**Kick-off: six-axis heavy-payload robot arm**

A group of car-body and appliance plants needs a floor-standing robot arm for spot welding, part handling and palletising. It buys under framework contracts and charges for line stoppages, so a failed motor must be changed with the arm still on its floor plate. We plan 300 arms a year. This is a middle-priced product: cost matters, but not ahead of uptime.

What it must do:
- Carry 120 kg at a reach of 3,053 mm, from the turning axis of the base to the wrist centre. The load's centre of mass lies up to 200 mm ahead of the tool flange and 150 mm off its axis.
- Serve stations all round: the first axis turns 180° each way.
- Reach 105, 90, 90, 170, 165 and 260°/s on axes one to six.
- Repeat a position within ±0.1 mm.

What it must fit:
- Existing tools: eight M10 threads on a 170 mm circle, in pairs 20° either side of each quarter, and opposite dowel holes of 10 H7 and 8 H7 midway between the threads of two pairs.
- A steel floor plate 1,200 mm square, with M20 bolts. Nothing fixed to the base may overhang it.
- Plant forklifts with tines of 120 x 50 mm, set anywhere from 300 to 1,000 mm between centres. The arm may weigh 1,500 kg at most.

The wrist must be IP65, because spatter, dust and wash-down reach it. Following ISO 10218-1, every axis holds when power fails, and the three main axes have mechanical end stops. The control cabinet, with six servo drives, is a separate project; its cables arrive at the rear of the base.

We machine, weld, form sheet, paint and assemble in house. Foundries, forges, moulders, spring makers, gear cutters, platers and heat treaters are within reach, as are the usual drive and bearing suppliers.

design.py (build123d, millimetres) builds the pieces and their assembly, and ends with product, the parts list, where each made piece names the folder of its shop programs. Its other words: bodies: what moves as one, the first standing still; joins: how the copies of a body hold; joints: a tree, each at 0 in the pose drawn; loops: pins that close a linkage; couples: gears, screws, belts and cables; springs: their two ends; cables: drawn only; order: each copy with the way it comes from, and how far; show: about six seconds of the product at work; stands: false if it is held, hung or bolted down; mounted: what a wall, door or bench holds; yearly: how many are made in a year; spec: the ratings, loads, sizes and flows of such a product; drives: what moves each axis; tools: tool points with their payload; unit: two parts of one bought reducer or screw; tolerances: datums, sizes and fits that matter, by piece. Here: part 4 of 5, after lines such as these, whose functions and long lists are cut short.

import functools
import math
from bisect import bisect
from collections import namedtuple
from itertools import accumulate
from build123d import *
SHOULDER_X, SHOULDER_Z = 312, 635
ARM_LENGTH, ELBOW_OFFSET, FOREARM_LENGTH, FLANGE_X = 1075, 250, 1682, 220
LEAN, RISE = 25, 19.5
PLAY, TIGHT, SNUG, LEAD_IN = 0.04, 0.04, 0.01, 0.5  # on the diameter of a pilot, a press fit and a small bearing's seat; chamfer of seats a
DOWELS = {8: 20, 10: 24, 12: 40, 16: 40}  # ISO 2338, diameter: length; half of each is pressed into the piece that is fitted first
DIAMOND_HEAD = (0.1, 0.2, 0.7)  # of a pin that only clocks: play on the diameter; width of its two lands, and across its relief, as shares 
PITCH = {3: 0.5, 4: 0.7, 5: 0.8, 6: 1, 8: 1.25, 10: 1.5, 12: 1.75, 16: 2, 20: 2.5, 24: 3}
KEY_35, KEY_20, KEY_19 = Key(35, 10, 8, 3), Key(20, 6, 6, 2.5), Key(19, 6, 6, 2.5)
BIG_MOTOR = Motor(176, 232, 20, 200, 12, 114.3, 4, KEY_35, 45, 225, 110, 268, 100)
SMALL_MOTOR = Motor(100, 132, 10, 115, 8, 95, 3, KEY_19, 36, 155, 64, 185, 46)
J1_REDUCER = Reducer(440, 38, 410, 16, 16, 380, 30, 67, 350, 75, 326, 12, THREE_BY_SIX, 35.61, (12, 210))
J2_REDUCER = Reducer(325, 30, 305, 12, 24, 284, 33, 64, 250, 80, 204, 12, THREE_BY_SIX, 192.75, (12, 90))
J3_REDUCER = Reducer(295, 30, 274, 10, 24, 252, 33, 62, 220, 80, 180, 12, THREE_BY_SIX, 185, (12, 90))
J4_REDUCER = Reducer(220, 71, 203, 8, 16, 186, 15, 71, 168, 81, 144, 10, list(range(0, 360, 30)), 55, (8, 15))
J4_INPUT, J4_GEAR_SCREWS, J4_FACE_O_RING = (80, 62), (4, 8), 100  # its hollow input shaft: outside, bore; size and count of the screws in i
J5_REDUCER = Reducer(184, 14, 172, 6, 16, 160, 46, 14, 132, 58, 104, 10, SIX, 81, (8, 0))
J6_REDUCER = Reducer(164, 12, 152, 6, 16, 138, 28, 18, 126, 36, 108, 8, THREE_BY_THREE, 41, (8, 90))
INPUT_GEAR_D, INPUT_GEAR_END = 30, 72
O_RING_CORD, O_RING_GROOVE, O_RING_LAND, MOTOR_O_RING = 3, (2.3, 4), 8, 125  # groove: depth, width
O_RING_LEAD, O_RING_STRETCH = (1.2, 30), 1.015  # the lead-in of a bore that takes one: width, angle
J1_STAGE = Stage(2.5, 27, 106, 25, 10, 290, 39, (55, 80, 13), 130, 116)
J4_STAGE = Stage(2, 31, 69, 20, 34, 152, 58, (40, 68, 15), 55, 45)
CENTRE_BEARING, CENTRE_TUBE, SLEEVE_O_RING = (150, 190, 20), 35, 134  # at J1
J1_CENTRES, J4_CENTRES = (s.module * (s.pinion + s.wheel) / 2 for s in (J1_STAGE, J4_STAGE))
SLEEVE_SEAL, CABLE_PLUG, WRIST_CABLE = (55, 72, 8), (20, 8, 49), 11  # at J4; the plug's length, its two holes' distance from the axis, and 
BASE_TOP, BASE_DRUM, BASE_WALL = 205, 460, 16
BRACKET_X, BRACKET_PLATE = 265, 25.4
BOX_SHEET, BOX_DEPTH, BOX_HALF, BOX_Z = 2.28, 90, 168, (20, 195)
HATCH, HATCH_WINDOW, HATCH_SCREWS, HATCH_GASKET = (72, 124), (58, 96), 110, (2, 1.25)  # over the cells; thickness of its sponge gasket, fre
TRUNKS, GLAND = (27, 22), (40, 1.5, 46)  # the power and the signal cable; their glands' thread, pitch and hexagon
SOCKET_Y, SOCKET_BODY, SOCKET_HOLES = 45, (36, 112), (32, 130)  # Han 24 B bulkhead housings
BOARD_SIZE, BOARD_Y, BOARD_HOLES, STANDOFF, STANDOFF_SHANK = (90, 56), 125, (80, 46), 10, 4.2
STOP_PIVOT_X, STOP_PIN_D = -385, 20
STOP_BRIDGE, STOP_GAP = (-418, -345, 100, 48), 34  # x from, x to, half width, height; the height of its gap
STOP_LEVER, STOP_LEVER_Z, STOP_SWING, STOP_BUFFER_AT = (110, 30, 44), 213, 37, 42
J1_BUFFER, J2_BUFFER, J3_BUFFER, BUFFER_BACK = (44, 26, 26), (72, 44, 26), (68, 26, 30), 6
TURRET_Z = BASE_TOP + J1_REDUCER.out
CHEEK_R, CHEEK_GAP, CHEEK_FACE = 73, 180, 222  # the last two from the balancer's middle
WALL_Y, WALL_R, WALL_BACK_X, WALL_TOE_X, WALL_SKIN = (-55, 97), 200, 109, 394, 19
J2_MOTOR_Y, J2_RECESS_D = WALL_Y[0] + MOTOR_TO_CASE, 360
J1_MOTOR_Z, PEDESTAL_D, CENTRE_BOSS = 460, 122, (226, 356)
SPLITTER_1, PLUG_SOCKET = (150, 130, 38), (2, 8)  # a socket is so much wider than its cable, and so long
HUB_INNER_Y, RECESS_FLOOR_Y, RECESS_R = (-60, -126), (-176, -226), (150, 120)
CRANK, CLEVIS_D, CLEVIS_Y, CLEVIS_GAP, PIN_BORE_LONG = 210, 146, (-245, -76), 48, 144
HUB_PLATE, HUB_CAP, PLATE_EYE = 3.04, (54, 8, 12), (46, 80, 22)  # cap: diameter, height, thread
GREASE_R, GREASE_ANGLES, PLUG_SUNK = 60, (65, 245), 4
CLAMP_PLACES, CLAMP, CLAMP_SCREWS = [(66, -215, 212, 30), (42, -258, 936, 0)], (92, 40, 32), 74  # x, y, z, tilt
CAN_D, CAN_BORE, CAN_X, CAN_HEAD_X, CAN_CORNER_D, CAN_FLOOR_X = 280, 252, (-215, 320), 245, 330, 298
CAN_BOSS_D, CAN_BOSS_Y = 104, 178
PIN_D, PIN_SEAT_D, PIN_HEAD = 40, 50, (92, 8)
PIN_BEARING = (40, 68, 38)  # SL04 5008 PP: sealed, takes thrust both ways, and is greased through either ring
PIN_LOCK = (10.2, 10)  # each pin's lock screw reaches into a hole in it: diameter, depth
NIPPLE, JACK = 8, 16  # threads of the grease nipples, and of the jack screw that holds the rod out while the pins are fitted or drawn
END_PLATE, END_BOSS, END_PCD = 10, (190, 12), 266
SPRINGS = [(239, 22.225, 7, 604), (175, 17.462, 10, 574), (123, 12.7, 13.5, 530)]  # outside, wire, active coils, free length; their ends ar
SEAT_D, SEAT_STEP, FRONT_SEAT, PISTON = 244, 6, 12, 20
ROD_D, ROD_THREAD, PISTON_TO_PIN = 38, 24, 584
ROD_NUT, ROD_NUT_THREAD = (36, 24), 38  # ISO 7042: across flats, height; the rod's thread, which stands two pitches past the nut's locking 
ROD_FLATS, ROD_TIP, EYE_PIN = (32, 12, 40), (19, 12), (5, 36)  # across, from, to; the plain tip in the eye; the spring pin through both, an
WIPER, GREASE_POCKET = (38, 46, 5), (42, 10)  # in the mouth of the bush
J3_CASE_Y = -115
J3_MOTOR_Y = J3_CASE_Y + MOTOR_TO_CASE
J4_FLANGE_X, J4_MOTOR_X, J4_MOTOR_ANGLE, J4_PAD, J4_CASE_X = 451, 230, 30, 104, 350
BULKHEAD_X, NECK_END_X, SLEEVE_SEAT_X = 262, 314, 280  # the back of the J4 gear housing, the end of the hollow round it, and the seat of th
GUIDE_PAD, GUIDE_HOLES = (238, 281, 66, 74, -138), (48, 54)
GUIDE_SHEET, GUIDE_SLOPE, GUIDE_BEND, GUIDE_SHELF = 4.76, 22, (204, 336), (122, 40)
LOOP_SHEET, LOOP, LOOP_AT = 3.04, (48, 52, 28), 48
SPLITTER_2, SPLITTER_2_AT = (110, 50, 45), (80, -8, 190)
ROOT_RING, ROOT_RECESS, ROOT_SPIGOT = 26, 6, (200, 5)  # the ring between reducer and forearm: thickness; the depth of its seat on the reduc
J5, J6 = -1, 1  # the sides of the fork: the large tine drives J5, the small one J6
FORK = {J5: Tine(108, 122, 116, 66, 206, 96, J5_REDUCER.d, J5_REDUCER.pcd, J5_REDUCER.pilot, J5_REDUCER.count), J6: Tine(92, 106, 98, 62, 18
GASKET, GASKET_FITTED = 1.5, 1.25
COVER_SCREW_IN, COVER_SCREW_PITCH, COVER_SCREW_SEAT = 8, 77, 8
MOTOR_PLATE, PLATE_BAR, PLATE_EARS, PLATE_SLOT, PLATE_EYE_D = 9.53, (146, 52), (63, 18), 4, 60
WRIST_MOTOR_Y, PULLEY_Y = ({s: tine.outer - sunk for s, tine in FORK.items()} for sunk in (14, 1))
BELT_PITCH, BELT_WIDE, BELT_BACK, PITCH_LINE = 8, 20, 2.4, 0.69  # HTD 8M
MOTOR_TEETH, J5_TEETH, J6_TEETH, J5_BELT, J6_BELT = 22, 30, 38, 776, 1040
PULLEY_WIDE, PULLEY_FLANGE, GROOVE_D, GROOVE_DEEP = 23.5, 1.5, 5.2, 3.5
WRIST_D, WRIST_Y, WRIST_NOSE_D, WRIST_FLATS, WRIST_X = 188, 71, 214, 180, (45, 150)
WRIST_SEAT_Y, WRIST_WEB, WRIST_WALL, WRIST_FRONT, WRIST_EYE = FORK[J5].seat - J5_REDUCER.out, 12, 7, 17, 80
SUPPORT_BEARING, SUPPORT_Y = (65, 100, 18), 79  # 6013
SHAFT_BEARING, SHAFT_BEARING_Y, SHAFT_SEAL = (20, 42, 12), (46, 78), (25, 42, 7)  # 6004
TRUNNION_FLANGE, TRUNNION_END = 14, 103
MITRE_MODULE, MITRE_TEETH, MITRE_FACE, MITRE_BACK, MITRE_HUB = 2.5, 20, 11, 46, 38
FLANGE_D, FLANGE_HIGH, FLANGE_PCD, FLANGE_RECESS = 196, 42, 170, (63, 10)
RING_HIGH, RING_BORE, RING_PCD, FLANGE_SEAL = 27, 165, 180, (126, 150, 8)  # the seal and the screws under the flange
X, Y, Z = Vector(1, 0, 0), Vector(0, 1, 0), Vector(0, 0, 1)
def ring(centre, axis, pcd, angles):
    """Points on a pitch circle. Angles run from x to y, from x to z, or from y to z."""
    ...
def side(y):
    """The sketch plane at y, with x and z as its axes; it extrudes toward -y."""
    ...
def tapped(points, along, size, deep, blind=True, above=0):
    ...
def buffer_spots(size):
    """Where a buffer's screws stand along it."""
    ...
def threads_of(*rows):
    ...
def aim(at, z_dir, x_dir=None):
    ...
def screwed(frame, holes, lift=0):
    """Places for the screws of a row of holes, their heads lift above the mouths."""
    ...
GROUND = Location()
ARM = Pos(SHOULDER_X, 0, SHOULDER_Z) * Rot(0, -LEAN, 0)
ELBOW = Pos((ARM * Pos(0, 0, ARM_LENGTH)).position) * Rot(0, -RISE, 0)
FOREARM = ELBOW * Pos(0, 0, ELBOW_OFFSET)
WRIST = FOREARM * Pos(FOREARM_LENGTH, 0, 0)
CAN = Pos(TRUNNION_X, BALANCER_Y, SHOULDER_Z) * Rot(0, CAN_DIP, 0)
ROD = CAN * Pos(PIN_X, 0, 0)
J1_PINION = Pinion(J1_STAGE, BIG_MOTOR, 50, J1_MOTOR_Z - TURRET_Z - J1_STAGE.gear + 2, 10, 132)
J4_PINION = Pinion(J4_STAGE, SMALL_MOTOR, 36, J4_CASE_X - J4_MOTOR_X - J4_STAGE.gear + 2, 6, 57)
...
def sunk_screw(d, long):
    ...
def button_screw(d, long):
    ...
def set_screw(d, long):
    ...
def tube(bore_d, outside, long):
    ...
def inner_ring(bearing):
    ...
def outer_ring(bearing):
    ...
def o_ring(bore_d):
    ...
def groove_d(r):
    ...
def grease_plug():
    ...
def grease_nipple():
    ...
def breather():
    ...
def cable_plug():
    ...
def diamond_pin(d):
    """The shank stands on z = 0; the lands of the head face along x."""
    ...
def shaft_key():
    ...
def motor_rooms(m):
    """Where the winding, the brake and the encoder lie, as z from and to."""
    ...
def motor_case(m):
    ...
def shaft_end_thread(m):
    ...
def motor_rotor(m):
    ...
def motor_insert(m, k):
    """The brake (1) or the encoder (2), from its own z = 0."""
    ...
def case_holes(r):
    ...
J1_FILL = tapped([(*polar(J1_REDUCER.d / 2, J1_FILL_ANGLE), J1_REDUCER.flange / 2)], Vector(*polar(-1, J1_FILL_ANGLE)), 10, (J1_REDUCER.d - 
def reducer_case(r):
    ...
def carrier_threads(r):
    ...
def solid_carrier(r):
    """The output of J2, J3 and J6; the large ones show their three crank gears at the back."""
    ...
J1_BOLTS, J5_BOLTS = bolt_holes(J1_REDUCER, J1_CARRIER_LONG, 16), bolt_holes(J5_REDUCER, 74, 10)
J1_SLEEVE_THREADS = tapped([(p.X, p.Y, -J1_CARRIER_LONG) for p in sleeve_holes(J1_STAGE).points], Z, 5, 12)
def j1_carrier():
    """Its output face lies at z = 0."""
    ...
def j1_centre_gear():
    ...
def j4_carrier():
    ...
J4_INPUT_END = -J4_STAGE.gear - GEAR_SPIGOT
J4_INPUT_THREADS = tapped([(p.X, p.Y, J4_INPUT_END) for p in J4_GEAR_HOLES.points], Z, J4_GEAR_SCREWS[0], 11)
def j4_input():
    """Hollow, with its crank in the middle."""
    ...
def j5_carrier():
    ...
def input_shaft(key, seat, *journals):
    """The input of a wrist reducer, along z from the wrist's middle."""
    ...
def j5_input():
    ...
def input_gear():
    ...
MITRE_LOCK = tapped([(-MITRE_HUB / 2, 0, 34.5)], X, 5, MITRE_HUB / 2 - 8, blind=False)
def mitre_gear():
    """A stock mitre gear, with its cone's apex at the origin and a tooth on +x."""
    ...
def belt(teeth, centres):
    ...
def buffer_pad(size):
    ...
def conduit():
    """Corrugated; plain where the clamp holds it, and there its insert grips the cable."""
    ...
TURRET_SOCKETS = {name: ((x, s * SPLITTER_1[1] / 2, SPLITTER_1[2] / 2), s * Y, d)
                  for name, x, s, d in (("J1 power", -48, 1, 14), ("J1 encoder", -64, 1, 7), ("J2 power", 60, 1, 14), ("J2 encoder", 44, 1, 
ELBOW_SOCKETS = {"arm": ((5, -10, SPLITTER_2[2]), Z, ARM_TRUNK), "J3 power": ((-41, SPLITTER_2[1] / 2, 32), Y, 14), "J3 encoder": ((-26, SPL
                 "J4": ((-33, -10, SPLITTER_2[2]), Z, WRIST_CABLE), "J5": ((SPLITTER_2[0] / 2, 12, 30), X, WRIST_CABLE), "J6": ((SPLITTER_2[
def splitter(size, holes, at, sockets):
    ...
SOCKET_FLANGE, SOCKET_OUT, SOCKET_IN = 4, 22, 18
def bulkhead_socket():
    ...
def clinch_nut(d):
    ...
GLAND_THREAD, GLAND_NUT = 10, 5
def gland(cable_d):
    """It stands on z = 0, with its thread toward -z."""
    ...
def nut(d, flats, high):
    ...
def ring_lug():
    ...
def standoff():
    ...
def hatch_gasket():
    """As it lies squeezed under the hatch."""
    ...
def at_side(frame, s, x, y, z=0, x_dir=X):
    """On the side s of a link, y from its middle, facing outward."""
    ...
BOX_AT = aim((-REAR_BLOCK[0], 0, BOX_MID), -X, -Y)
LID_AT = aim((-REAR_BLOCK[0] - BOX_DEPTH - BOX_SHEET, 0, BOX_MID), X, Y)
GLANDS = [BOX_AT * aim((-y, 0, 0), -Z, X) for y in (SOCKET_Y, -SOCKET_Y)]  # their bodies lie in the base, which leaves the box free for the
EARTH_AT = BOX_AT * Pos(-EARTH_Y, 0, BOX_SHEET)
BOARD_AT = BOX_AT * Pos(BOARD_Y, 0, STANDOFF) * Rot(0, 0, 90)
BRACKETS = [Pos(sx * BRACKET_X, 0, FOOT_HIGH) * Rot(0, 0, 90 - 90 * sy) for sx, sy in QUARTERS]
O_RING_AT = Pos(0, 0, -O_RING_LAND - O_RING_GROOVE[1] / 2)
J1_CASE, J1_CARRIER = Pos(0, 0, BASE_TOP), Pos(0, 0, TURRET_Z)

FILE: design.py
J2_CASE = aim((SHOULDER_X, WALL_Y[0], SHOULDER_Z), -Y, X)
J2_CARRIER = ARM * aim((0, WALL_Y[0], 0), -Y, X)
J3_CASE = ELBOW * aim((0, J3_CASE_Y, 0), -Y, X)
J3_CARRIER = ARM * aim((0, J3_CASE_Y, ARM_LENGTH), -Y, X)
J4_CASE, ROOT_RING_AT = (FOREARM * aim((x, 0, 0), X, Y) for x in (J4_CASE_X, J4_FLANGE_X))
J4_SLEEVE_AT = FOREARM * aim((SLEEVE_SEAT_X, 0, 0), -X, Y)
J1_SLEEVE_AT, BRIDGE_AT = J1_CARRIER * Pos(0, 0, -J1_CARRIER_LONG), Pos(STOP_PIVOT_X, 0, BASE_TOP)
TURRET_BOX_AT, ELBOW_BOX_AT = Pos(0, 0, CENTRE_BOSS[1]), ELBOW * Pos(SPLITTER_2_AT)
J5_SIDE, J6_SIDE = (at_side(WRIST, s, 0, 0) for s in FORK)
J5_CASE, J5_CARRIER = at_side(WRIST, J5, 0, FORK[J5].seat), WRIST * aim((0, J5 * WRIST_SEAT_Y, 0), -J5 * Y, X)
J6_CASE = WRIST * aim((WRIST_X[1], 0, 0), X, Y)
J6_INPUT = WRIST * aim((0, 0, 0), X, J6 * Y) * Rot(0, 0, 180 / MITRE_TEETH)
FLANGE_AT = WRIST * aim((FLANGE_X - FLANGE_HIGH, 0, 0), X, Y)
BIG_MOTORS = [aim((0, J1_CENTRES, J1_MOTOR_Z), -Z, -X), aim((SHOULDER_X, J2_MOTOR_Y, SHOULDER_Z), -Y, -Z), ELBOW * aim((0, J3_MOTOR_Y, 0), -Y, -Z)]
SMALL_MOTORS = [ELBOW * aim(J4_MOTOR_AT, X, -Z), *(at_side(FOREARM, s, x, WRIST_MOTOR_Y[s], x_dir=s * Z) for s, x in WRIST_MOTORS.items())]
J4_TOWARD = ring((0, 0, 0), X, 2, [J4_MOTOR_ANGLE])[0]
BIG_ROTORS = [aim((0, J1_CENTRES, J1_MOTOR_Z), -Z, Y), *BIG_MOTORS[1:]]
SMALL_ROTORS = [ELBOW * aim(J4_MOTOR_AT, X, -J4_TOWARD) * Rot(0, 0, 180 / J4_STAGE.pinion), *SMALL_MOTORS[1:]]
CENTRE_GEARS = [aim((0, 0, TURRET_Z), Z, Y), FOREARM * aim((J4_CASE_X + J4_INPUT_END, 0, 0), -X, J4_TOWARD)]
PINION_BEARINGS = [rotor * Pos(0, 0, pinion_journal(p)[0]) for rotor, p in ((BIG_ROTORS[0], J1_PINION), (SMALL_ROTORS[0], J4_PINION))]
MOTOR_PULLEYS = [place * Pos(0, 0, SHAFT_SHOULDER) for place in SMALL_ROTORS[1:]]
AXIS_PULLEYS = [at_side(WRIST, s, 0, y + PULLEY_WIDE) * Rot(180, 0, 0) for s, y in PULLEY_Y.items()]
BELTS = [at_side(WRIST, s, 0, y + (PULLEY_WIDE - BELT_WIDE) / 2) for s, y in PULLEY_Y.items()]
CONDUITS = [ARM * at for at in CLAMP_AT]
HUB_FLOORS = [ARM * aim((x, floor, z), -Y, X) for (x, z), floor in zip(HUBS, RECESS_FLOOR_Y)]
BUFFERS = {name: (size, [link * seat for seat in seats])
           for name, size, link, seats in (("J1", J1_BUFFER, BRIDGE_AT, STOP_BUFFERS), ("J2", J2_BUFFER, ARM, ARM_BUFFERS), ("J3", J3_BUFFER, ELBOW, ELBOW_BUFFERS))}
GUIDE_AT = ELBOW * side(GUIDE_PAD[4]).location
LOOP_TOP = GUIDE_RADIUS + GUIDE_SHEET + LOOP[1]
LOOP_PLACE = GUIDE_AT * GUIDE_EDGE.location * aim((LOOP_AT, LOOP_TOP, GUIDE_SHEET - GUIDE_SHELF[1] + LOOP[2] / 2), -Y, X)
EYE_AT, ROD_PIN_AT = ROD * aim((0, 0, 0), -Y, X), ARM * aim((-CRANK, CLEVIS_Y[0], 0), -Y, X)
BUSH_AT, END_PLATE_AT = CAN * aim((CAN_X[1], 0, 0), X), CAN * aim((CAN_X[0], 0, 0), -X, Y)
LOCK_SCREW, LOCK_TIP = 40, PIN_LOCK[1] + 0.95  # its length, and how far it enters the pin
PIN_BEARINGS = [*(at_side(CAN, s, 0, CAN_BOSS_Y - PIN_BEARING[2]) for s in (-1, 1)), EYE_AT * Pos(0, 0, -PIN_BEARING[2] / 2)]
PISTON_AT = ROD * aim((-PISTON_TO_PIN - PISTON, 0, 0), X, Y)
COVERS = [at_side(WRIST, s, 0, tine.outer) for s, tine in FORK.items()]
PLUGS = [*(p for row in (J1_GREASE, J2_GREASE) for p in screwed(GROUND, row)), *screwed(ARM, ARM_GREASE, -PLUG_SUNK), *screwed(ELBOW, J3_GREASE), *screwed(ELBOW, J4_GREASE),
         *(p for row in WRIST_GREASE for p in screwed(WRIST, row)), *screwed(J1_CASE, J1_FILL)]


def lock_at(place, row, shaft, long):
    """A set screw whose tip bears on a shaft along the place's z."""
    return place * aim((-shaft / 2 - long, 0, row.points[0][2]), -X)


def dowels(*rows):
    """Rows are (link, holes); each dowel stands half in its hole."""
    return [link * aim(Vector(p) - row.along * DOWELS[row.d] / 2, row.along) * tube(0, row.d, DOWELS[row.d]) for link, row in rows for p in row.points]


def clocking_pin(link, row, centre=(0, 0, 0)):
    """A diamond pin in the row's last hole; its lands face along the circle round the axis through centre."""
    p = Vector(row.points[-1])
    return link * aim(p - row.along * DOWELS[row.d] / 2, row.along, row.along.cross(p - centre)) * diamond_pin(row.d)


if __name__ == "__main__":
    upright, foot, clamp = make_bracket_upright(), make_bracket_foot(), make_conduit_clamp()
    hub_cap, trunnion_pin, spacer, motor_plate, motor_pulley = make_hub_cap(), make_trunnion_pin(), make_eye_spacer(), make_motor_plate(), make_motor_pulley()

    socket, post, stub, mitre, key = bulkhead_socket(), standoff(), conduit(), mitre_gear(), shaft_key()
    assembly = Compound(children=[
        GROUND * make_base(),  # Base-1
        *[p * foot for p in BRACKETS],  # Bracket foot
        *[p * aim((-BRACKET_PLATE / 2, 0, BRACKET_PLATE), X, Y) * upright for p in BRACKETS],  # Bracket upright
        *[p * cap_screw(12, 45) for p in screwed(GROUND, BRACKET_HOLES, BRACKET_PLATE)],  # Bracket screw
        BOX_AT * make_connector_box(),  # Connector box-1
        *[p * cap_screw(6, 12) for p in screwed(GROUND, BOX_HOLES, BOX_SHEET)],  # Box screw
        *[BOX_AT * aim(Vector(p) + row.along * BOX_SHEET, row.along) * clinch_nut(5) for row in BOX_SIDE_HOLES for p in row.points],  # Box nut
        GLANDS[0] * gland(TRUNKS[0]),  # Power gland-1
        GLANDS[1] * gland(TRUNKS[1]),  # Signal gland-1
        *[p * Pos(0, 0, -BOX_SHEET - GLAND_NUT) * nut(GLAND[0], GLAND[2], GLAND_NUT) for p in GLANDS],  # Gland nut
        EARTH_AT * ring_lug(),  # Earth lug-1
        EARTH_AT * Pos(0, 0, 1) * cap_screw(6, 12),  # Earth screw-1
        *[BOX_AT * Pos(p[0], p[1], 0) * post for p in BOARD_POSTS.points],  # Board standoff
        BOARD_AT * make_battery_board(),  # Battery board-1
        *[BOX_AT * Pos(p[0], p[1], STANDOFF + 1.6) * cap_screw(3, 6) for p in BOARD_POSTS.points],  # Board screw
        LID_AT * make_connector_lid(),  # Connector lid-1
        *[p * cap_screw(5, 8) for row in LID_SIDE_HOLES for p in screwed(LID_AT, row)],  # Lid screw
        LID_AT * Pos(SOCKET_Y, 0, 0) * socket,  # Power socket-1
        LID_AT * Pos(-SOCKET_Y, 0, 0) * socket,  # Signal socket-1
        *[LID_AT * Pos(p[0], p[1], BOX_SHEET) * clinch_nut(4) for p in SOCKET_SCREWS.points + HATCH_HOLES.points],  # Lid nut
        *[p * cap_screw(4, 10) for p in screwed(LID_AT, SOCKET_SCREWS, SOCKET_FLANGE)],  # Socket screw
        LID_AT * Pos(-BOARD_Y, 0, -HATCH_GASKET[1]) * hatch_gasket(),  # Hatch gasket-1
        LID_AT * Pos(-BOARD_Y, 0, -HATCH_GASKET[1] - BOX_SHEET) * make_battery_hatch(),  # Battery hatch-1
        *[p * cap_screw(4, 8) for p in screwed(LID_AT, HATCH_HOLES, BOX_SHEET + HATCH_GASKET[1])],  # Hatch screw
        BRIDGE_AT * Pos(0, 0, -20) * tube(0, STOP_PIN_D, 80),  # Stop pin-1
        BRIDGE_AT * make_stop_washer(),  # Stop washer-1
        Pos(STOP_PIVOT_X, 0, STOP_LEVER_Z) * make_stop_lever(),  # Stop lever-1
        BRIDGE_AT * make_stop_bridge(),  # Stop bridge-1
        *dowels((GROUND, BRIDGE_DOWELS), (GROUND, DOG_DOWEL_HOLES)),  # Stop dowel
        *[p * buffer_pad(J1_BUFFER) for p in BUFFERS["J1"][1]],  # J1 buffer
        *[p * cap_screw(10, 65) for p in screwed(GROUND, BRIDGE_HOLES, STOP_BRIDGE[3])],  # Bridge screw

        J1_CASE * reducer_case(J1_REDUCER),  # J1 reducer case-1
        J1_CARRIER * j1_carrier(),  # J1 reducer carrier-1
        CENTRE_GEARS[0] * j1_centre_gear(),  # J1 centre gear-1
        J1_CASE * O_RING_AT * o_ring(groove_d(J1_REDUCER)),  # J1 O-ring-1
        *[p * cap_screw(16, 65) for p in screwed(J1_CASE, case_holes(J1_REDUCER))],  # J1 case screw
        *[p * cap_screw(12, 110) for p in screwed(J1_CARRIER, J1_BOLTS, -J1_BOLTS.bore[1])],  # J1 carrier screw
        *[clocking_pin(GROUND, J1_DOWEL), *(clocking_pin(ARM, row, (x, 0, z)) for row, (x, z) in zip(ARM_DOWELS, HUBS))],  # Carrier dowel
        J1_SLEEVE_AT * make_j1_sleeve(),  # J1 sleeve-1
        J1_SLEEVE_AT * Pos(0, 0, O_RING_GROOVE[0] / 2) * o_ring(SLEEVE_O_RING),  # J1 sleeve O-ring-1
        *[p * cap_screw(5, 16) for p in screwed(J1_SLEEVE_AT, sleeve_holes(J1_STAGE))],  # J1 sleeve screw
        Pos(0, 0, J1_BEARING_Z) * outer_ring(CENTRE_BEARING),  # J1 gear bearing outer-1
        Pos(0, 0, J1_BEARING_Z) * inner_ring(CENTRE_BEARING),  # J1 gear bearing inner-1
        GROUND * make_turret(),  # Turret-1
        J1_CARRIER * make_stop_dog(),  # Stop dog-1
        *[p * cap_screw(12, 40) for p in screwed(J1_CARRIER, DOG_OWN_HOLES, -DOG_OWN_HOLES.bore[1])],  # Dog screw
        TURRET_BOX_AT * splitter(SPLITTER_1, SPLITTER_1_HOLES, (0, 0), TURRET_SOCKETS),  # Turret junction box-1
        *[p * cap_screw(6, 20) for p in screwed(GROUND, SPLITTER_1_HOLES, 12) + screwed(ELBOW, SPLITTER_2_HOLES, 12)],  # Junction screw
        *[p * grease_plug() for p in PLUGS],  # Grease plug

        *[p * motor_case(BIG_MOTOR) for p in BIG_MOTORS],  # Main motor
        *[p * motor_rotor(BIG_MOTOR) for p in BIG_ROTORS],  # Main rotor
        *[p * Pos(0, 0, motor_rooms(BIG_MOTOR)[1][0]) * motor_insert(BIG_MOTOR, 1) for p in BIG_MOTORS],  # Main brake
        *[p * Pos(0, 0, motor_rooms(BIG_MOTOR)[2][0]) * motor_insert(BIG_MOTOR, 2) for p in BIG_MOTORS],  # Main encoder
        *[p * Pos(0, 0, O_RING_GROOVE[0] / 2) * o_ring(MOTOR_O_RING) for p in BIG_MOTORS],  # Motor O-ring
        *[m * aim(p, -Z) * cap_screw(12, 35) for m in BIG_MOTORS for p in ring((0, 0, -BIG_MOTOR.flange), Z, BIG_MOTOR.pcd, DIAGONALS)],  # Main motor screw
        BIG_ROTORS[0] * make_j1_pinion(),  # J1 pinion-1
        BIG_ROTORS[0] * Pos(0, 0, J1_PINION.screw_seat) * cap_screw(10, 110),  # J1 pinion screw-1
        PINION_BEARINGS[0] * outer_ring(J1_STAGE.support),  # J1 pinion bearing outer-1
        PINION_BEARINGS[0] * inner_ring(J1_STAGE.support),  # J1 pinion bearing inner-1
        BIG_ROTORS[1] * input_gear(),  # J2 input gear-1
        BIG_ROTORS[2] * input_gear(),  # J3 input gear-1
        *[p * Pos(0, 0, INPUT_GEAR_END) * cap_screw(10, 40) for p in BIG_ROTORS[1:]],  # Input gear screw

        J2_CASE * reducer_case(J2_REDUCER),  # J2 reducer case-1
        J2_CARRIER * solid_carrier(J2_REDUCER),  # J2 reducer carrier-1
        J2_CASE * O_RING_AT * o_ring(groove_d(J2_REDUCER)),  # J2 O-ring-1
        *[p * cap_screw(12, 50) for p in screwed(J2_CASE, case_holes(J2_REDUCER))],  # J2 case screw
        ARM * make_lower_arm(),  # Lower arm-1
        *[p * cap_screw(12, 40) for p in screwed(ARM, CARRIER_HOLES[0], -CARRIER_HOLES[0].bore[1])],  # J2 carrier screw
        *[p * cap_screw(12, 40) for p in screwed(ARM, CARRIER_HOLES[1], -CARRIER_HOLES[1].bore[1])],  # J3 carrier screw
        HUB_FLOORS[0] * make_shoulder_plate(),  # Shoulder plate-1
        HUB_FLOORS[1] * make_elbow_plate(),  # Elbow plate-1
        *[p * Pos(0, 0, HUB_PLATE) * hub_cap for p in HUB_FLOORS],  # Hub cap
        *[p * Rot(0, 0, half) * Pos(0, 0, -CLAMP[1] / 2) * clamp for half in (180, 0) for p in CONDUITS],  # Conduit clamp
        *[p * stub for p in CONDUITS],  # Conduit
        *[p * cap_screw(8, 80) for row in ARM_CLAMP_HOLES for p in screwed(ARM, row, 2 * CLAMP[2])],  # Clamp screw
        *[p * buffer_pad(J2_BUFFER) for p in BUFFERS["J2"][1]],  # J2 buffer
        *[p * buffer_pad(J3_BUFFER) for p in BUFFERS["J3"][1]],  # J3 buffer
        *[p * Pos(x, 0, BUFFER_BACK) * sunk_screw(6, 16) for size, seats in BUFFERS.values() for p in seats for x in buffer_spots(size)],  # Buffer screw

        CAN * make_balancer_can(),  # Balancer can-1
        BUSH_AT * make_guide_bush(),  # Guide bush-1
        BUSH_AT * Pos(0, 0, WIPER_Z) * tube(*WIPER),  # Rod wiper-1
        CAN * aim((CAN_FLOOR_X, 0, 0), -X) * make_front_seat(),  # Front spring seat-1
        PISTON_AT * Pos(0, 0, PISTON) * make_outer_spring(),  # Outer spring-1
        PISTON_AT * Pos(0, 0, PISTON + SEAT_STEP) * make_middle_spring(),  # Middle spring-1
        PISTON_AT * Pos(0, 0, PISTON + 2 * SEAT_STEP) * make_inner_spring(),  # Inner spring-1
        PISTON_AT * make_piston(),  # Piston-1
        PISTON_AT * Rot(180, 0, 0) * nut(ROD_THREAD, *ROD_NUT),  # Rod nut-1
        ROD * aim((-PISTON_FACE, 0, 0), X, Z) * make_rod(),  # Balancer rod-1
        EYE_AT * make_rod_eye(),  # Rod eye-1
        screwed(EYE_AT, EYE_PIN_HOLE, -PIN_BEARING[2] + 1)[0] * tube(EYE_PIN[0] - 2, EYE_PIN[0], PIN_BEARING[2] - 2),  # Eye pin-1
        END_PLATE_AT * make_end_plate(),  # End plate-1
        screwed(END_PLATE_AT, JACK_THREAD)[0] * breather(),  # Breather-1
        *[p * cap_screw(6, 20) for p in screwed(CAN, END_PLATE_HOLES, END_PLATE)],  # End plate screw
        *[p * outer_ring(PIN_BEARING) for p in PIN_BEARINGS],  # Pin bearing outer
        *[p * inner_ring(PIN_BEARING) for p in PIN_BEARINGS],  # Pin bearing inner
        *[at_side(Pos(CAN.position), s, 0, CHEEK_FACE) * trunnion_pin for s in (-1, 1)],  # Trunnion pin
        *[at_side(ROD, s, 0, PIN_BEARING[2] / 2) * spacer for s in (-1, 1)],  # Eye spacer
        ROD_PIN_AT * make_rod_pin(),  # Rod pin-1
        ROD_PIN_AT * make_pin_cap(),  # Pin cap-1
        *[p * grease_nipple() for p in screwed(CAN, CAN_NIPPLES) + screwed(ROD_PIN_AT, ROD_PIN_NIPPLE)],  # Grease nipple
        *[p * set_screw(10, LOCK_SCREW) for link, row, r, d in ((GROUND, PIN_LOCKS, CHEEK_R, PIN_SEAT_D), (ARM, ROD_PIN_LOCK, CLEVIS_D / 2, PIN_D)) for p in screwed(link, row, LOCK_SCREW - LOCK_TIP - r + (d - PLAY) / 2)],  # Pin set screw

        J3_CASE * reducer_case(J3_REDUCER),  # J3 reducer case-1
        J3_CARRIER * solid_carrier(J3_REDUCER),  # J3 reducer carrier-1
        J3_CASE * O_RING_AT * o_ring(groove_d(J3_REDUCER)),  # J3 O-ring-1
        *[p * cap_screw(10, 120) for p in screwed(ELBOW, J3_CASE_HOLES, -J3_CASE_HOLES.bore[1])],  # J3 case screw
        ELBOW * make_elbow(),  # Elbow housing-1
        ELBOW_BOX_AT * splitter(SPLITTER_2, SPLITTER_2_HOLES, SPLITTER_2_AT, ELBOW_SOCKETS),  # Elbow junction box-1
        GUIDE_AT * make_cable_guide(),  # Cable guide-1
        LOOP_PLACE * make_guide_loop(),  # Guide loop-1
        *[p * cap_screw(6, 12) for p in screwed(ELBOW, GUIDE_PAD_HOLES, GUIDE_SHEET)],  # Guide screw

        J4_CASE * reducer_case(J4_REDUCER),  # J4 reducer case-1
        J4_CASE * j4_carrier(),  # J4 reducer carrier-1
        FOREARM * aim((J4_CASE_X, 0, 0), X, J4_TOWARD) * j4_input(),  # J4 input shaft-1
        J4_CASE * O_RING_AT * o_ring(groove_d(J4_REDUCER)),  # J4 O-ring-1
        J4_CASE * Pos(0, 0, J4_REDUCER.out - O_RING_GROOVE[0] / 2) * o_ring(J4_FACE_O_RING),  # J4 face O-ring-1
        *[p * cap_screw(8, 80) for p in screwed(J4_CASE, case_holes(J4_REDUCER), -case_holes(J4_REDUCER).bore[1])],  # J4 case screw
        CENTRE_GEARS[1] * make_j4_centre_gear(),  # J4 centre gear-1
        *[p * cap_screw(4, 16) for p in screwed(CENTRE_GEARS[1], J4_GEAR_HOLES)],  # J4 gear screw
        J4_SLEEVE_AT * make_j4_sleeve(),  # J4 sleeve-1
        *[p * cap_screw(5, 16) for p in screwed(J4_SLEEVE_AT, sleeve_holes(J4_STAGE))],  # J4 sleeve screw
        J4_SLEEVE_AT * Pos(0, 0, J4_SLEEVE_Z[1]) * cable_plug(),  # Cable plug-1
        ROOT_RING_AT * make_root_ring(),  # Root ring-1
        ROOT_RING_AT * Pos(0, 0, ROOT_SPIGOT[1] - SLEEVE_SEAL[2]) * tube(*SLEEVE_SEAL),  # Sleeve seal-1
        *[p * cap_screw(10, 45) for p in screwed(ROOT_RING_AT, ROOT_RING_SCREWS)],  # J4 carrier screw
        *[clocking_pin(link, row) for link, row in ((ROOT_RING_AT, J4_DOWEL), (WRIST, J5_DOWEL), (FLANGE_AT, J6_DOWEL))],  # Wrist dowel
        *[p * motor_case(SMALL_MOTOR) for p in SMALL_MOTORS],  # Wrist motor
        *[p * motor_rotor(SMALL_MOTOR) for p in SMALL_ROTORS],  # Wrist rotor
        *[p * Pos(0, 0, motor_rooms(SMALL_MOTOR)[1][0]) * motor_insert(SMALL_MOTOR, 1) for p in SMALL_MOTORS],  # Wrist brake
        *[p * Pos(0, 0, motor_rooms(SMALL_MOTOR)[2][0]) * motor_insert(SMALL_MOTOR, 2) for p in SMALL_MOTORS],  # Wrist encoder
        *[SMALL_MOTORS[0] * aim(p, -Z) * cap_screw(8, 20) for p in ring((0, 0, -SMALL_MOTOR.flange), Z, SMALL_MOTOR.pcd, DIAGONALS)],  # J4 motor screw
        SMALL_ROTORS[0] * make_j4_pinion(),  # J4 pinion-1
        SMALL_ROTORS[0] * Pos(0, 0, J4_PINION.screw_seat) * cap_screw(6, 35),  # J4 pinion screw-1
        PINION_BEARINGS[1] * outer_ring(J4_STAGE.support),  # J4 pinion bearing outer-1
        PINION_BEARINGS[1] * inner_ring(J4_STAGE.support),  # J4 pinion bearing inner-1

        dowels((FOREARM, ROOT_DOWELS))[0],  # Forearm dowel-1
        clocking_pin(FOREARM, ROOT_DOWELS),  # Forearm diamond pin-1
        FOREARM * make_forearm(),  # Forearm-1
        *[p * cap_screw(12, 50) for p in screwed(FOREARM, ROOT_HOLES)],  # Forearm screw
        *[at_side(FOREARM, s, x, WRIST_MOTOR_Y[s]) * motor_plate for s, x in WRIST_MOTORS.items()],  # Motor plate
        *[m * aim(p, -Z) * cap_screw(8, 20) for m in SMALL_MOTORS[1:] for p in ring((0, 0, -SMALL_MOTOR.flange), Z, SMALL_MOTOR.pcd, DIAGONALS)],  # Wrist motor screw
        *[p * button_screw(6, 20) for row in PLATE_HOLES.values() for p in screwed(FOREARM, row, MOTOR_PLATE)],  # Plate screw
        *[p * motor_pulley for p in MOTOR_PULLEYS],  # Motor pulley
        AXIS_PULLEYS[0] * make_j5_pulley(),  # J5 pulley-1
        AXIS_PULLEYS[1] * make_j6_pulley(),  # J6 pulley-1
        *[lock_at(p, pulley_lock(MOTOR_TEETH), KEY_19.shaft - PLAY / 2, 10) * set_screw(5, 10) for p in MOTOR_PULLEYS + AXIS_PULLEYS],  # Pulley set screw
        BELTS[0] * belt(J5_TEETH, FOREARM_LENGTH - WRIST_MOTORS[J5]),  # J5 belt-1
        BELTS[1] * belt(J6_TEETH, FOREARM_LENGTH - WRIST_MOTORS[J6]),  # J6 belt-1
        COVERS[0] * make_j5_gasket(),  # J5 gasket-1
        COVERS[1] * make_j6_gasket(),  # J6 gasket-1
        COVERS[0] * Pos(0, 0, GASKET_FITTED) * make_j5_cover(),  # J5 cover-1
        COVERS[1] * Pos(0, 0, GASKET_FITTED) * make_j6_cover(),  # J6 cover-1

        *[p * cap_screw(5, 16) for row in FORK_COVER_HOLES.values() for p in screwed(FOREARM, row, GASKET_FITTED + COVER_SCREW_SEAT)],  # Cover screw

        J5_CASE * reducer_case(J5_REDUCER),  # J5 reducer case-1
        J5_CARRIER * j5_carrier(),  # J5 reducer carrier-1
        J5_SIDE * j5_input(),  # J5 input shaft-1
        J5_CASE * O_RING_AT * o_ring(groove_d(J5_REDUCER)),  # J5 O-ring-1
        *[p * cap_screw(6, 25) for p in screwed(J5_CASE, case_holes(J5_REDUCER))],  # J5 case screw
        *[p * cap_screw(10, 75) for p in screwed(J5_CARRIER, J5_BOLTS, -J5_BOLTS.bore[1])],  # J5 carrier screw
        WRIST * make_wrist_body(),  # Wrist body-1
        J6_SIDE * make_wrist_trunnion(),  # Wrist trunnion-1
        *[p * cap_screw(10, 25) for p in screwed(J6_SIDE, TRUNNION_HOLES)],  # Trunnion screw
        J6_SIDE * make_bearing_housing(),  # Bearing housing-1
        *[p * cap_screw(6, 16) for p in screwed(J6_SIDE, HOUSING_HOLES, -HOUSING_HOLES.bore[1])],  # Housing screw
        J6_SIDE * Pos(0, 0, SUPPORT_Y) * outer_ring(SUPPORT_BEARING),  # Support bearing outer-1
        J6_SIDE * Pos(0, 0, SUPPORT_Y) * inner_ring(SUPPORT_BEARING),  # Support bearing inner-1
        J6_SIDE * make_cross_shaft(),  # Cross shaft-1
        *[J6_SIDE * key_plane(*seat).location * key for seat in KEY_SEATS],  # Key
        *[J6_SIDE * Pos(0, 0, y) * outer_ring(SHAFT_BEARING) for y in SHAFT_BEARING_Y],  # Shaft bearing outer
        *[J6_SIDE * Pos(0, 0, y) * inner_ring(SHAFT_BEARING) for y in SHAFT_BEARING_Y],  # Shaft bearing inner
        J6_SIDE * Pos(0, 0, TRUNNION_END - SHAFT_SEAL[2] - 1) * tube(*SHAFT_SEAL),  # Shaft seal-1
        *[p * mitre for p in (J6_SIDE, J6_INPUT)],  # Mitre gear
        *[lock_at(p, MITRE_LOCK, KEY_20.shaft - PLAY / 2, 8) * set_screw(5, 8) for p in (J6_SIDE, J6_INPUT)],  # Mitre set screw

        J6_CASE * reducer_case(J6_REDUCER),  # J6 reducer case-1
        J6_CASE * solid_carrier(J6_REDUCER),  # J6 reducer carrier-1
        J6_INPUT * input_shaft(KEY_20, (MITRE_START, MITRE_BACK), (28, MITRE_BACK, WRIST_X[1] + 15)),  # J6 input shaft-1
        J6_CASE * O_RING_AT * o_ring(groove_d(J6_REDUCER)),  # J6 O-ring-1
        *[p * cap_screw(6, 20) for p in screwed(J6_CASE, case_holes(J6_REDUCER))],  # J6 case screw
        J6_CASE * make_seal_ring(),  # Seal ring-1
        J6_CASE * Pos(0, 0, RING_LIP) * tube(*FLANGE_SEAL),  # Flange seal-1
        *[p * cap_screw(5, 30) for p in screwed(J6_CASE, RING_OWN_HOLES, -RING_OWN_HOLES.bore[1])],  # Ring screw
        FLANGE_AT * make_tool_flange(),  # Tool flange-1
        *[p * cap_screw(8, 30) for p in screwed(FLANGE_AT, FLANGE_SCREWS)],  # Flange screw
    ])


# ======== The product
def n(name, *numbers):
    """Copies by number: n("Pin") is Pin-1, n("Pin", 2, 4) is Pin-2 to Pin-4."""
    first, last = (numbers * 2)[:2] if numbers else (1, 1)
    return [f"{name}-{k}" for k in range(first, last + 1)]


def each(*names):
    return [f"{name}-1" for name in names]


def spot(frame, point=(0, 0, 0)):
    return [round(v, 3) for v in (frame * Pos(point)).position]


def heading(frame, way):
    return [round(v, 6) for v in ((frame * Pos(way)).position - frame.position).normalized()]


def made(folder, material, finish):
    return {"folder": folder, "material": material, "finish": finish}


def bought(name, finish, material, grams, *rows):
    return {"bought": name, "finish": finish, "material": material, "grams": grams, **({"threads": threads_of(*rows)} if rows else {})}


def male_threads(d, *spans):
    return [{"male": True, "d": d, "pitch": PITCH[d], "from": [0, 0, a], "to": [0, 0, b]} for a, b in spans]


def gland_thread(male, a, b):
    return {"male": male, "d": GLAND[0], "pitch": GLAND[1], "from": [0, 0, a], "to": [0, 0, b]}


def hinge(name, on, moves, frame, axis, span=None, at=(0, 0, 0), **more):
    return {"name": name, "type": "hinge", "on": on, "moves": moves, "at": spot(frame, at), "axis": heading(frame, axis), **({"range": span} if span else {}), **more}


def put(copies, frame=GROUND, way=Z, travel=300, **more):
    return {"put": copies, "from": heading(frame, way), "travel": travel, **more}


def group(name, first, *steps):
    return {"group": name, "steps": [{"put": first}, *steps]}


def motor(size, k):
    return [f"{size} {part}-{k}" for part in ("motor", "rotor", "brake", "encoder")]


def motor_fixed(size, k):
    return [f"{size} {part}-{k}" for part in ("motor", "brake", "encoder")]


def rings(name, k=1):
    return [f"{name} outer-{k}", f"{name} inner-{k}"]


def outlet(sockets, name, inward=False):
    """The mouth of a junction box's socket, and the way of its cable."""
    at, way, _ = sockets[name]
    return Vector(at) + way * PLUG_SOCKET[1], -way if inward else way


def buffer_steps(name, first):
    """The two buffers of an axis, each with its screws; first is the number of the first screw."""
    size, seats = BUFFERS[name]
    count = len(buffer_spots(size))
    return [put(copies, seat, Z, size[2]) for k, seat in enumerate(seats) for copies in (n(f"{name} buffer", k + 1), n("Buffer screw", first + k * count, first + (k + 1) * count - 1))]


def cable(d, *runs):
    """Runs are (body, frame, (point, direction), ...)."""
    return {"d": d, "finish": "black rubber", "through": [[body, spot(frame, p), heading(frame, way)] for body, frame, *points in runs for p, way in points]}


RED, BLACK, STEEL, MOTOR_BLACK = "#d4101a paint", "#1d1e20 paint", "steel", "#2a2b2d paint"
IRON, ALLOY, PLATE_STEEL, SHEET_STEEL = "ductile iron", "aluminium A356", "mild steel S235", "steel DC01"
MAIN_SERVO = "AC servo motor 4.5 kW, 28.6 N m at 1500 rpm, 71.6 N m peak, 3000 rpm max, 180 flange, short keyed shaft with oil seal, 24 V brake, absolute encoder and thermal protector"
WRIST_SERVO = "AC servo motor 2 kW, 6.4 N m at 3000 rpm, 19.1 N m peak, 5000 rpm max, 100 flange, short keyed shaft with oil seal, 24 V brake, absolute encoder and thermal protector"
REDUCERS = {1: "hollow cycloidal reducer RV-320C, 35.61:1, 3136 N m", 2: "cycloidal reducer RV-500N, 192.75:1, 4900 N m", 3: "cycloidal reducer RV-380N, 185:1, 3724 N m",
            4: "sealed hollow cycloidal reducer with roller main bearings, size 220, 55:1, 1100 N m, tilting moment 4400 N m", 5: "sealed cycloidal reducer, size 60, 81:1, 600 N m", 6: "sealed cycloidal reducer, size 42, 41:1, 412 N m"}
SCREWS = {"Bracket": "M12x45", "Box": "M6x12", "Board": "M3x6", "Lid": "M5x8", "Socket": "M4x10", "Hatch": "M4x8", "Earth": "M6x12", "Bridge": "M10x65", "J1 case": "M16x65", "J1 carrier": "M12x110", "J1 sleeve": "M5x16",
          "Dog": "M12x40", "Junction": "M6x20", "Main motor": "M12x35", "J1 pinion": "M10x110", "Input gear": "M10x40", "J2 case": "M12x50", "J2 carrier": "M12x40", "J3 carrier": "M12x40",
          "Clamp": "M8x80", "End plate": "M6x20", "J3 case": "M10x120", "Guide": "M6x12", "J4 case": "M8x80", "J4 gear": "M4x16", "J4 carrier": "M10x45", "J4 sleeve": "M5x16",
          "J4 motor": "M8x20", "J4 pinion": "M6x35", "Forearm": "M12x50", "Wrist motor": "M8x20", "Cover": "M5x16", "J5 case": "M6x25", "Housing": "M6x16", "J5 carrier": "M10x75",
          "Trunnion": "M10x25", "J6 case": "M6x20", "Ring": "M5x30", "Flange": "M8x30"}
PAINTED_SCREWS = {"Clamp": RED, "Forearm": RED, "End plate": RED}
BEARINGS = {"J1 gear bearing": ("ball bearing 61830-2RS 150x190x20", 1200), "J1 pinion bearing": ("ball bearing 61911-2RS 55x80x13", 190), "J4 pinion bearing": ("ball bearing 6008-2RS 40x68x15", 190),
            "Support bearing": ("ball bearing 6013-2RS 65x100x18", 430), "Pin bearing": ("sealed cylindrical roller bearing SL04 5008 PP 40x68x38", 540)}
J3_DRAWN = RISE - LEAN
SPRING_ENDS = [(spot(CAN, (CAN_FLOOR_X - FRONT_SEAT - k * SEAT_STEP, 0, 0)), spot(ROD, (k * SEAT_STEP - PISTON_TO_PIN, 0, 0))) for k in range(len(SPRINGS))]
LOOP_EYE = ELBOW.inverse() * LOOP_PLACE * Pos(0, 0, LOOP[1] / 2 + 2)
LOOP_X, LOOP_Y, LOOP_Z = LOOP_EYE.position
JUNCTION_Z, (BOX_X, BOX_Y, BOX_FOOT) = CENTRE_BOSS[1] + SPLITTER_1[2] / 2, SPLITTER_2_AT
TRUNK_LOOP = (160, 97, 28)  # under the base: y of its centre, radius, height

product = {
    "name": "Six-axis industrial robot",
    "yearly": 300,
    "pieces": {
        "Base": made("base", IRON, BLACK), "Bracket foot": made("bracket_foot", PLATE_STEEL, BLACK), "Bracket upright": made("bracket_upright", PLATE_STEEL, BLACK),
        "Connector box": made("connector_box", SHEET_STEEL, BLACK), "Connector lid": made("connector_lid", SHEET_STEEL, BLACK), "Battery board": made("battery_board", "FR4", "green"),
        "Battery hatch": made("battery_hatch", SHEET_STEEL, BLACK),
        "Stop washer": made("stop_washer", "phosphor bronze", "bronze"), "Stop lever": made("stop_lever", "structural steel S355", BLACK), "Stop bridge": made("stop_bridge", "steel C45", BLACK),
        "Stop dog": made("stop_dog", "steel C45", RED), "Turret": made("turret", IRON, RED), "J1 sleeve": made("j1_sleeve", "acetal (POM)", "white plastic"),
        "J1 pinion": made("j1_pinion", "case-hardening steel 16MnCr5", STEEL), "Lower arm": {**made("lower_arm", IRON, RED), "threads": threads_of(*ARM_HOLES)},
        "Shoulder plate": made("shoulder_plate", SHEET_STEEL, RED), "Elbow plate": made("elbow_plate", SHEET_STEEL, RED),
        "Hub cap": {**made("hub_cap", "aluminium 6061-T6", RED), "threads": male_threads(HUB_CAP[2], HUB_CAP_THREAD)},
        "Conduit clamp": made("conduit_clamp", "aluminium 6061-T6", RED),
        "Balancer can": made("balancer_can", IRON, RED), "Guide bush": made("guide_bush", "phosphor bronze", "bronze"), "Front spring seat": made("front_seat", "steel C45", "blackened steel"),
        "Outer spring": made("outer_spring", "spring steel", "blackened steel"), "Middle spring": made("middle_spring", "spring steel", "blackened steel"),
        "Inner spring": made("inner_spring", "spring steel", "blackened steel"), "Piston": made("piston", "steel C45", "blackened steel"),
        "Balancer rod": {**made("rod", "steel C45", "chrome"), "threads": male_threads(ROD_THREAD, *ROD_THREADS)},
        "Rod eye": {**made("rod_eye", "steel C45", RED), "threads": threads_of(EYE_THREAD)}, "End plate": made("end_plate", PLATE_STEEL, RED),
        "Trunnion pin": made("trunnion_pin", "alloy steel 42CrMo4", RED), "Rod pin": {**made("rod_pin", "alloy steel 42CrMo4", STEEL), "threads": threads_of(*ROD_PIN_HOLES)},
        "Pin cap": {**made("pin_cap", "aluminium 6061-T6", RED), "threads": male_threads(HUB_CAP[2], HUB_CAP_THREAD)}, "Eye spacer": made("eye_spacer", "phosphor bronze", "bronze"),
        "Elbow housing": made("elbow", IRON, RED), "Cable guide": made("cable_guide", PLATE_STEEL, RED), "Guide loop": made("guide_loop", PLATE_STEEL, RED),
        "J4 sleeve": made("j4_sleeve", "aluminium 6061-T6", "dark grey anodised aluminium"), "J4 pinion": made("j4_pinion", "case-hardening steel 16MnCr5", STEEL),
        "J4 centre gear": made("j4_centre_gear", "case-hardening steel 16MnCr5", STEEL), "Root ring": made("root_ring", "aluminium 6061-T6", RED),
        "Forearm": made("forearm", ALLOY, RED), "J5 cover": made("j5_cover", ALLOY, RED), "J6 cover": made("j6_cover", ALLOY, RED),
        "J5 gasket": made("j5_gasket", "rubber NBR", "black rubber"), "J6 gasket": made("j6_gasket", "rubber NBR", "black rubber"),
        "Motor plate": made("motor_plate", PLATE_STEEL, "zinc steel"), "Motor pulley": made("motor_pulley", "steel C45", "blackened steel"),
        "J5 pulley": made("j5_pulley", "steel C45", "blackened steel"), "J6 pulley": made("j6_pulley", "steel C45", "blackened steel"),
        "Wrist body": made("wrist_body", IRON, RED), "Wrist trunnion": made("wrist_trunnion", "steel C45", STEEL), "Bearing housing": made("bearing_housing", "aluminium 6061-T6", "aluminium"),
        "Cross shaft": made("cross_shaft", "alloy steel 42CrMo4", STEEL), "Seal ring": made("seal_ring", "aluminium 6061-T6", BLACK), "Tool flange": made("tool_flange", "alloy steel 42CrMo4", "blackened steel"),

        "Main motor": bought(MAIN_SERVO, MOTOR_BLACK, "steel", 16500), "Main rotor": bought(MAIN_SERVO, STEEL, "steel", 7500, shaft_end_thread(BIG_MOTOR)),
        "Main brake": bought(MAIN_SERVO, "blackened steel", "steel", 3500), "Main encoder": bought(MAIN_SERVO, "green plastic", "plastic", 200),
        "Wrist motor": bought(WRIST_SERVO, MOTOR_BLACK, "steel", 3700), "Wrist rotor": bought(WRIST_SERVO, STEEL, "steel", 1300, shaft_end_thread(SMALL_MOTOR)),
        "Wrist brake": bought(WRIST_SERVO, "blackened steel", "steel", 900), "Wrist encoder": bought(WRIST_SERVO, "green plastic", "plastic", 60),
        "J1 reducer case": bought(REDUCERS[1], BLACK, "steel", 30000, J1_FILL), "J1 reducer carrier": bought(REDUCERS[1], "blackened steel", "steel", 49500, J1_SLEEVE_THREADS),
        "J1 centre gear": bought(REDUCERS[1], STEEL, "steel", 10000),
        "J2 reducer case": bought(REDUCERS[2], "blackened steel", "steel", 16000), "J2 reducer carrier": bought(REDUCERS[2], STEEL, "steel", 41000, carrier_threads(J2_REDUCER)),
        "J2 input gear": bought(REDUCERS[2], STEEL, "steel", 450),
        "J3 reducer case": bought(REDUCERS[3], "blackened steel", "steel", 13000, case_holes(J3_REDUCER)), "J3 reducer carrier": bought(REDUCERS[3], STEEL, "steel", 31000, carrier_threads(J3_REDUCER)),
        "J3 input gear": bought(REDUCERS[3], STEEL, "steel", 450),
        "J4 reducer case": bought(REDUCERS[4], "blackened steel", "steel", 7500), "J4 reducer carrier": bought(REDUCERS[4], STEEL, "steel", 13000, carrier_threads(J4_REDUCER)),
        "J4 input shaft": bought(REDUCERS[4], STEEL, "steel", 1900, J4_INPUT_THREADS),
        "J5 reducer case": bought(REDUCERS[5], "blackened steel", "steel", 3100), "J5 reducer carrier": bought(REDUCERS[5], STEEL, "steel", 5400), "J5 input shaft": bought(REDUCERS[5], STEEL, "steel", 450),
        "J6 reducer case": bought(REDUCERS[6], "blackened steel", "steel", 2600), "J6 reducer carrier": bought(REDUCERS[6], STEEL, "steel", 4000, carrier_threads(J6_REDUCER)),
        "J6 input shaft": bought(REDUCERS[6], STEEL, "steel", 600),
        **{f"J{k} O-ring": bought(f"O-ring {round(groove_d(r) / O_RING_STRETCH)}x{O_RING_CORD} NBR, stretched into its groove", "black rubber", "rubber NBR", round(groove_d(r) / 36))
           for k, r in enumerate((J1_REDUCER, J2_REDUCER, J3_REDUCER, J4_REDUCER, J5_REDUCER, J6_REDUCER), 1)},
        "J1 sleeve O-ring": {"bought": f"ORING {SLEEVE_O_RING}x{O_RING_CORD}"}, "J4 face O-ring": {"bought": f"ORING {J4_FACE_O_RING}x{O_RING_CORD}"},
        "Sleeve seal": bought("radial shaft seal 55x72x8", "black rubber", "rubber NBR", 25), "Rod wiper": bought("rod wiper 38x46x5", "black rubber", "rubber NBR", 5),
        "Cable plug": bought("split cable sealing insert for a 45 mm bore and two cables of 11 mm", "black rubber", "rubber NBR", 35),
        **{f"{name} {part}": bought(kind, STEEL, "steel", round(grams * share)) for name, (kind, grams) in BEARINGS.items() for part, share in (("outer", 0.65), ("inner", 0.35))},
        "Motor O-ring": {"bought": f"ORING {MOTOR_O_RING}x{O_RING_CORD}"}, "Shaft bearing outer": {"bought": "BEARING 6004"}, "Shaft bearing inner": {"bought": "BEARING 6004"},
        "Shaft seal": bought("radial shaft seal 25x42x7", "black rubber", "rubber NBR", 10), "Flange seal": bought("radial shaft seal 126x150x8", "black rubber", "rubber NBR", 60),
        "Mitre gear": bought("hardened mitre gear, module 2.5, 20 teeth, bore 20 with keyway", STEEL, "steel", 200, MITRE_LOCK), "Key": bought("parallel key DIN 6885 A 6x6x16", STEEL, "steel", 4),
        "J5 belt": bought(f"timing belt HTD {J5_BELT}-8M-{BELT_WIDE}", "black rubber", "rubber CR", 90), "J6 belt": bought(f"timing belt HTD {J6_BELT}-8M-{BELT_WIDE}", "black rubber", "rubber CR", 120),
        **{f"{name} buffer": bought("polyurethane stop buffer {}x{}x{}, bonded to a {} mm steel back".format(*size, BUFFER_BACK), "black rubber", "polyurethane rubber",
                                    round(size[0] * size[1] * (1.2 * size[2] + 6.6 * BUFFER_BACK) / 1000)) for name, (size, _) in BUFFERS.items()},
        "Conduit": bought("corrugated conduit fitting NW48 with a cable-gripping insert", "#c4101a plastic", "PA6", 90),
        "Turret junction box": bought("harness junction box with five keyed sockets, potted onto its two trunk cables, 150x130x38", "black plastic", "PA6", 900),
        "Elbow junction box": bought("potted harness junction box with six keyed sockets and a 32-way user socket, 110x50x45", "black plastic", "PA6", 450),
        "Hatch gasket": bought("die-cut gasket of closed-cell neoprene sponge, {}x{}x{}".format(*HATCH, HATCH_GASKET[0]), "black rubber", "rubber CR", 1),
        "Power socket": bought("bulkhead connector Han 24 B with flange seal, motor power and brakes, 500 V 40 A", "dark grey paint", "aluminium", 350),
        "Signal socket": bought("bulkhead connector Han 24 B with flange seal, 108 signal contacts", "dark grey paint", "aluminium", 330),
        **{f"{name} gland": {**bought("brass cable gland M40x1.5 with strain relief, for 19 to 28 mm", "zinc steel", "brass", 170), "threads": [gland_thread(True, 0, -GLAND_THREAD)]} for name in ("Power", "Signal")},
        "Gland nut": {**bought("gland lock nut M40x1.5", "zinc steel", "brass", 25), "threads": [gland_thread(False, 0, GLAND_NUT)]},
        "Earth lug": bought("earth ring lug M6 for 4 mm2, toothed", "zinc steel", "copper", 3), "Box nut": {"bought": "CLINCH M5"}, "Lid nut": {"bought": "CLINCH M4"},
        "Grease plug": {**bought("screw plug M10 with sealing collar", RED, "steel", 8), "threads": male_threads(10, (0, -9))},
        "Grease nipple": {**bought("grease nipple DIN 71412 A M8", "zinc steel", "steel", 5), "threads": male_threads(NIPPLE, (0, -5.5))},
        "Breather": {**bought("breather plug M16 with sintered filter", RED, "brass", 22), "threads": male_threads(JACK, (0, -8))},
        "Rod nut": bought("prevailing-torque hexagon nut ISO 7042 M24", "zinc steel", "steel", 110, tapped([(0, 0, 0)], Z, ROD_THREAD, ROD_NUT[1])),
        "Eye pin": bought(f"spring pin ISO 8752 {EYE_PIN[0]}x{PIN_BEARING[2] - 2}", "blackened steel", "spring steel", 3),
        **{f"{name} dowel": {"bought": f"ISO2338 {d}x{DOWELS[d]}"} for name, d in (("Stop", BRIDGE_DOWELS.d), ("Forearm", ROOT_DOWELS.d))},
        **{name: bought(f"diamond dowel pin, hardened and ground, shank {d} p6, head {d - DIAMOND_HEAD[0]:g}, {DOWELS[d]} long", STEEL, "steel", grams)
           for name, d, grams in (("Carrier dowel", J1_DOWEL.d, 28), ("Forearm diamond pin", ROOT_DOWELS.d, 12), ("Wrist dowel", J4_DOWEL.d, 6))},
        "Stop pin": {"bought": "ISO2338 20x80"}, "Board standoff": {"bought": f"STANDOFF M3x{STANDOFF}"},
        "Buffer screw": {"bought": "ISO10642 M6x16", "finish": "blackened steel"}, "Plate screw": {"bought": "ISO7380 M6x20", "finish": "blackened steel"},
        "Pin set screw": {"bought": f"ISO4026 M10x{LOCK_SCREW}"}, "Pulley set screw": {"bought": "ISO4026 M5x10"}, "Mitre set screw": {"bought": "ISO4026 M5x8"},
        **{f"{name} screw": {"bought": f"ISO4762 {size}", "finish": PAINTED_SCREWS.get(name, "blackened steel")} for name, size in SCREWS.items()},
    },
    "bodies": {
        "base": each("Base"),
        "stop lever": each("Stop lever"),
        "turret": [*each("Turret", "J1 reducer carrier", "J1 sleeve", "J1 sleeve O-ring", "J1 gear bearing outer", "J1 pinion bearing outer", "Carrier dowel", "Stop dog", "Turret junction box", "J2 reducer case", "J2 O-ring"), *motor_fixed("Main", 1), *motor_fixed("Main", 2),
                   *n("J1 carrier screw", 1, 18), *n("J1 sleeve screw", 1, 4), *n("Dog screw", 1, 4), *n("Junction screw", 1, 2), *n("Grease plug", 1, 3), *n("Main motor screw", 1, 8), *n("Motor O-ring", 1, 2),
                   *n("J2 case screw", 1, 24), *n("Trunnion pin", 1, 2), *n("Pin bearing inner", 1, 2), *n("Pin set screw", 1, 2), *n("Stop dowel", 3, 4)],
        "J1 centre gear": each("J1 centre gear", "J1 gear bearing inner"),
        "J1 rotor": each("Main rotor", "J1 pinion", "J1 pinion screw", "J1 pinion bearing inner"),
        "J2 rotor": ["Main rotor-2", *each("J2 input gear", "Input gear screw")],
        "lower arm": [*each("Lower arm", "J2 reducer carrier", "J3 reducer carrier", "Shoulder plate", "Elbow plate", "Rod pin", "Pin cap"), *n("J2 carrier screw", 1, 18), *n("J3 carrier screw", 1, 18),
                      *n("Hub cap", 1, 2), *n("Conduit clamp", 1, 4), *n("Conduit", 1, 2), *n("Clamp screw", 1, 4), *n("J2 buffer", 1, 2), *n("Buffer screw", 3, 6), *n("Carrier dowel", 2, 3),
                      *n("Grease plug", 4, 7), *n("Eye spacer", 1, 2), "Pin bearing inner-3", "Pin set screw-3", "Grease nipple-3"],
        "balancer": [*each("Balancer can", "Guide bush", "Rod wiper", "Front spring seat", "Outer spring", "Middle spring", "Inner spring", "End plate", "Breather"), *n("End plate screw", 1, 12),
                     *n("Pin bearing outer", 1, 2), *n("Grease nipple", 1, 2)],
        "balancer rod": [*each("Balancer rod", "Piston", "Rod nut", "Rod eye", "Eye pin"), "Pin bearing outer-3"],
        "elbow": [*each("Elbow housing", "J3 reducer case", "J3 O-ring", "Elbow junction box", "Cable guide", "Guide loop", "J4 reducer case", "J4 O-ring", "J4 sleeve", "Cable plug", "J4 pinion bearing outer"),
                  *motor_fixed("Main", 3), *motor_fixed("Wrist", 1), *n("J3 case screw", 1, 24), *n("Main motor screw", 9, 12), *n("Junction screw", 3, 4), *n("Guide screw", 1, 4),
                  *n("J4 case screw", 1, 16), *n("J4 sleeve screw", 1, 4), *n("J4 motor screw", 1, 4), *n("J3 buffer", 1, 2), *n("Buffer screw", 7, 10), *n("Grease plug", 8, 12), "Motor O-ring-3"],
        "J3 rotor": ["Main rotor-3", "J3 input gear-1", "Input gear screw-2"],
        "J4 centre gear": [*each("J4 centre gear", "J4 input shaft"), *n("J4 gear screw", 1, 8)],
        "J4 rotor": each("Wrist rotor", "J4 pinion", "J4 pinion screw", "J4 pinion bearing inner"),
        "forearm": [*each("Forearm", "Root ring", "J4 reducer carrier", "J4 face O-ring", "Sleeve seal", "Wrist dowel", "J5 reducer case", "J5 O-ring", "Bearing housing", "Support bearing outer", "J5 belt", "J6 belt"),
                    *motor_fixed("Wrist", 2), *motor_fixed("Wrist", 3),
                    *n("Forearm screw", 1, 8), *each("Forearm dowel", "Forearm diamond pin"), *n("J4 carrier screw", 1, 12), *n("Motor plate", 1, 2), *n("Wrist motor screw", 1, 8), *n("Plate screw", 1, 8),
                    *each("J5 gasket", "J6 gasket", "J5 cover", "J6 cover"), *n("Cover screw", 1, 32), *n("J5 case screw", 1, 16), *n("Housing screw", 1, 8)],
        "J5 rotor": ["Wrist rotor-2", "Motor pulley-1", "Pulley set screw-1"],
        "J6 rotor": ["Wrist rotor-3", "Motor pulley-2", "Pulley set screw-2"],
        "J5 input": ["J5 input shaft-1", "J5 pulley-1", "Pulley set screw-3"],
        "wrist": [*each("Wrist body", "J5 reducer carrier", "Wrist trunnion", "Support bearing inner", "Shaft seal", "J6 reducer case", "J6 O-ring", "Seal ring", "Flange seal"),
                  *n("J5 carrier screw", 1, 6), *n("Trunnion screw", 1, 6), *n("Shaft bearing outer", 1, 2), *n("J6 case screw", 1, 16), *n("Ring screw", 1, 6), *n("Grease plug", 13, 14), "Wrist dowel-2"],
        "cross shaft": [*each("Cross shaft", "J6 pulley", "Mitre gear", "Mitre set screw"), *n("Key", 1, 2), *n("Shaft bearing inner", 1, 2), "Pulley set screw-4"],
        "J6 input": ["J6 input shaft-1", "Mitre gear-2", "Mitre set screw-2"],
        "flange": [*each("Tool flange", "J6 reducer carrier"), *n("Flange screw", 1, 9), "Wrist dowel-3"],
    },
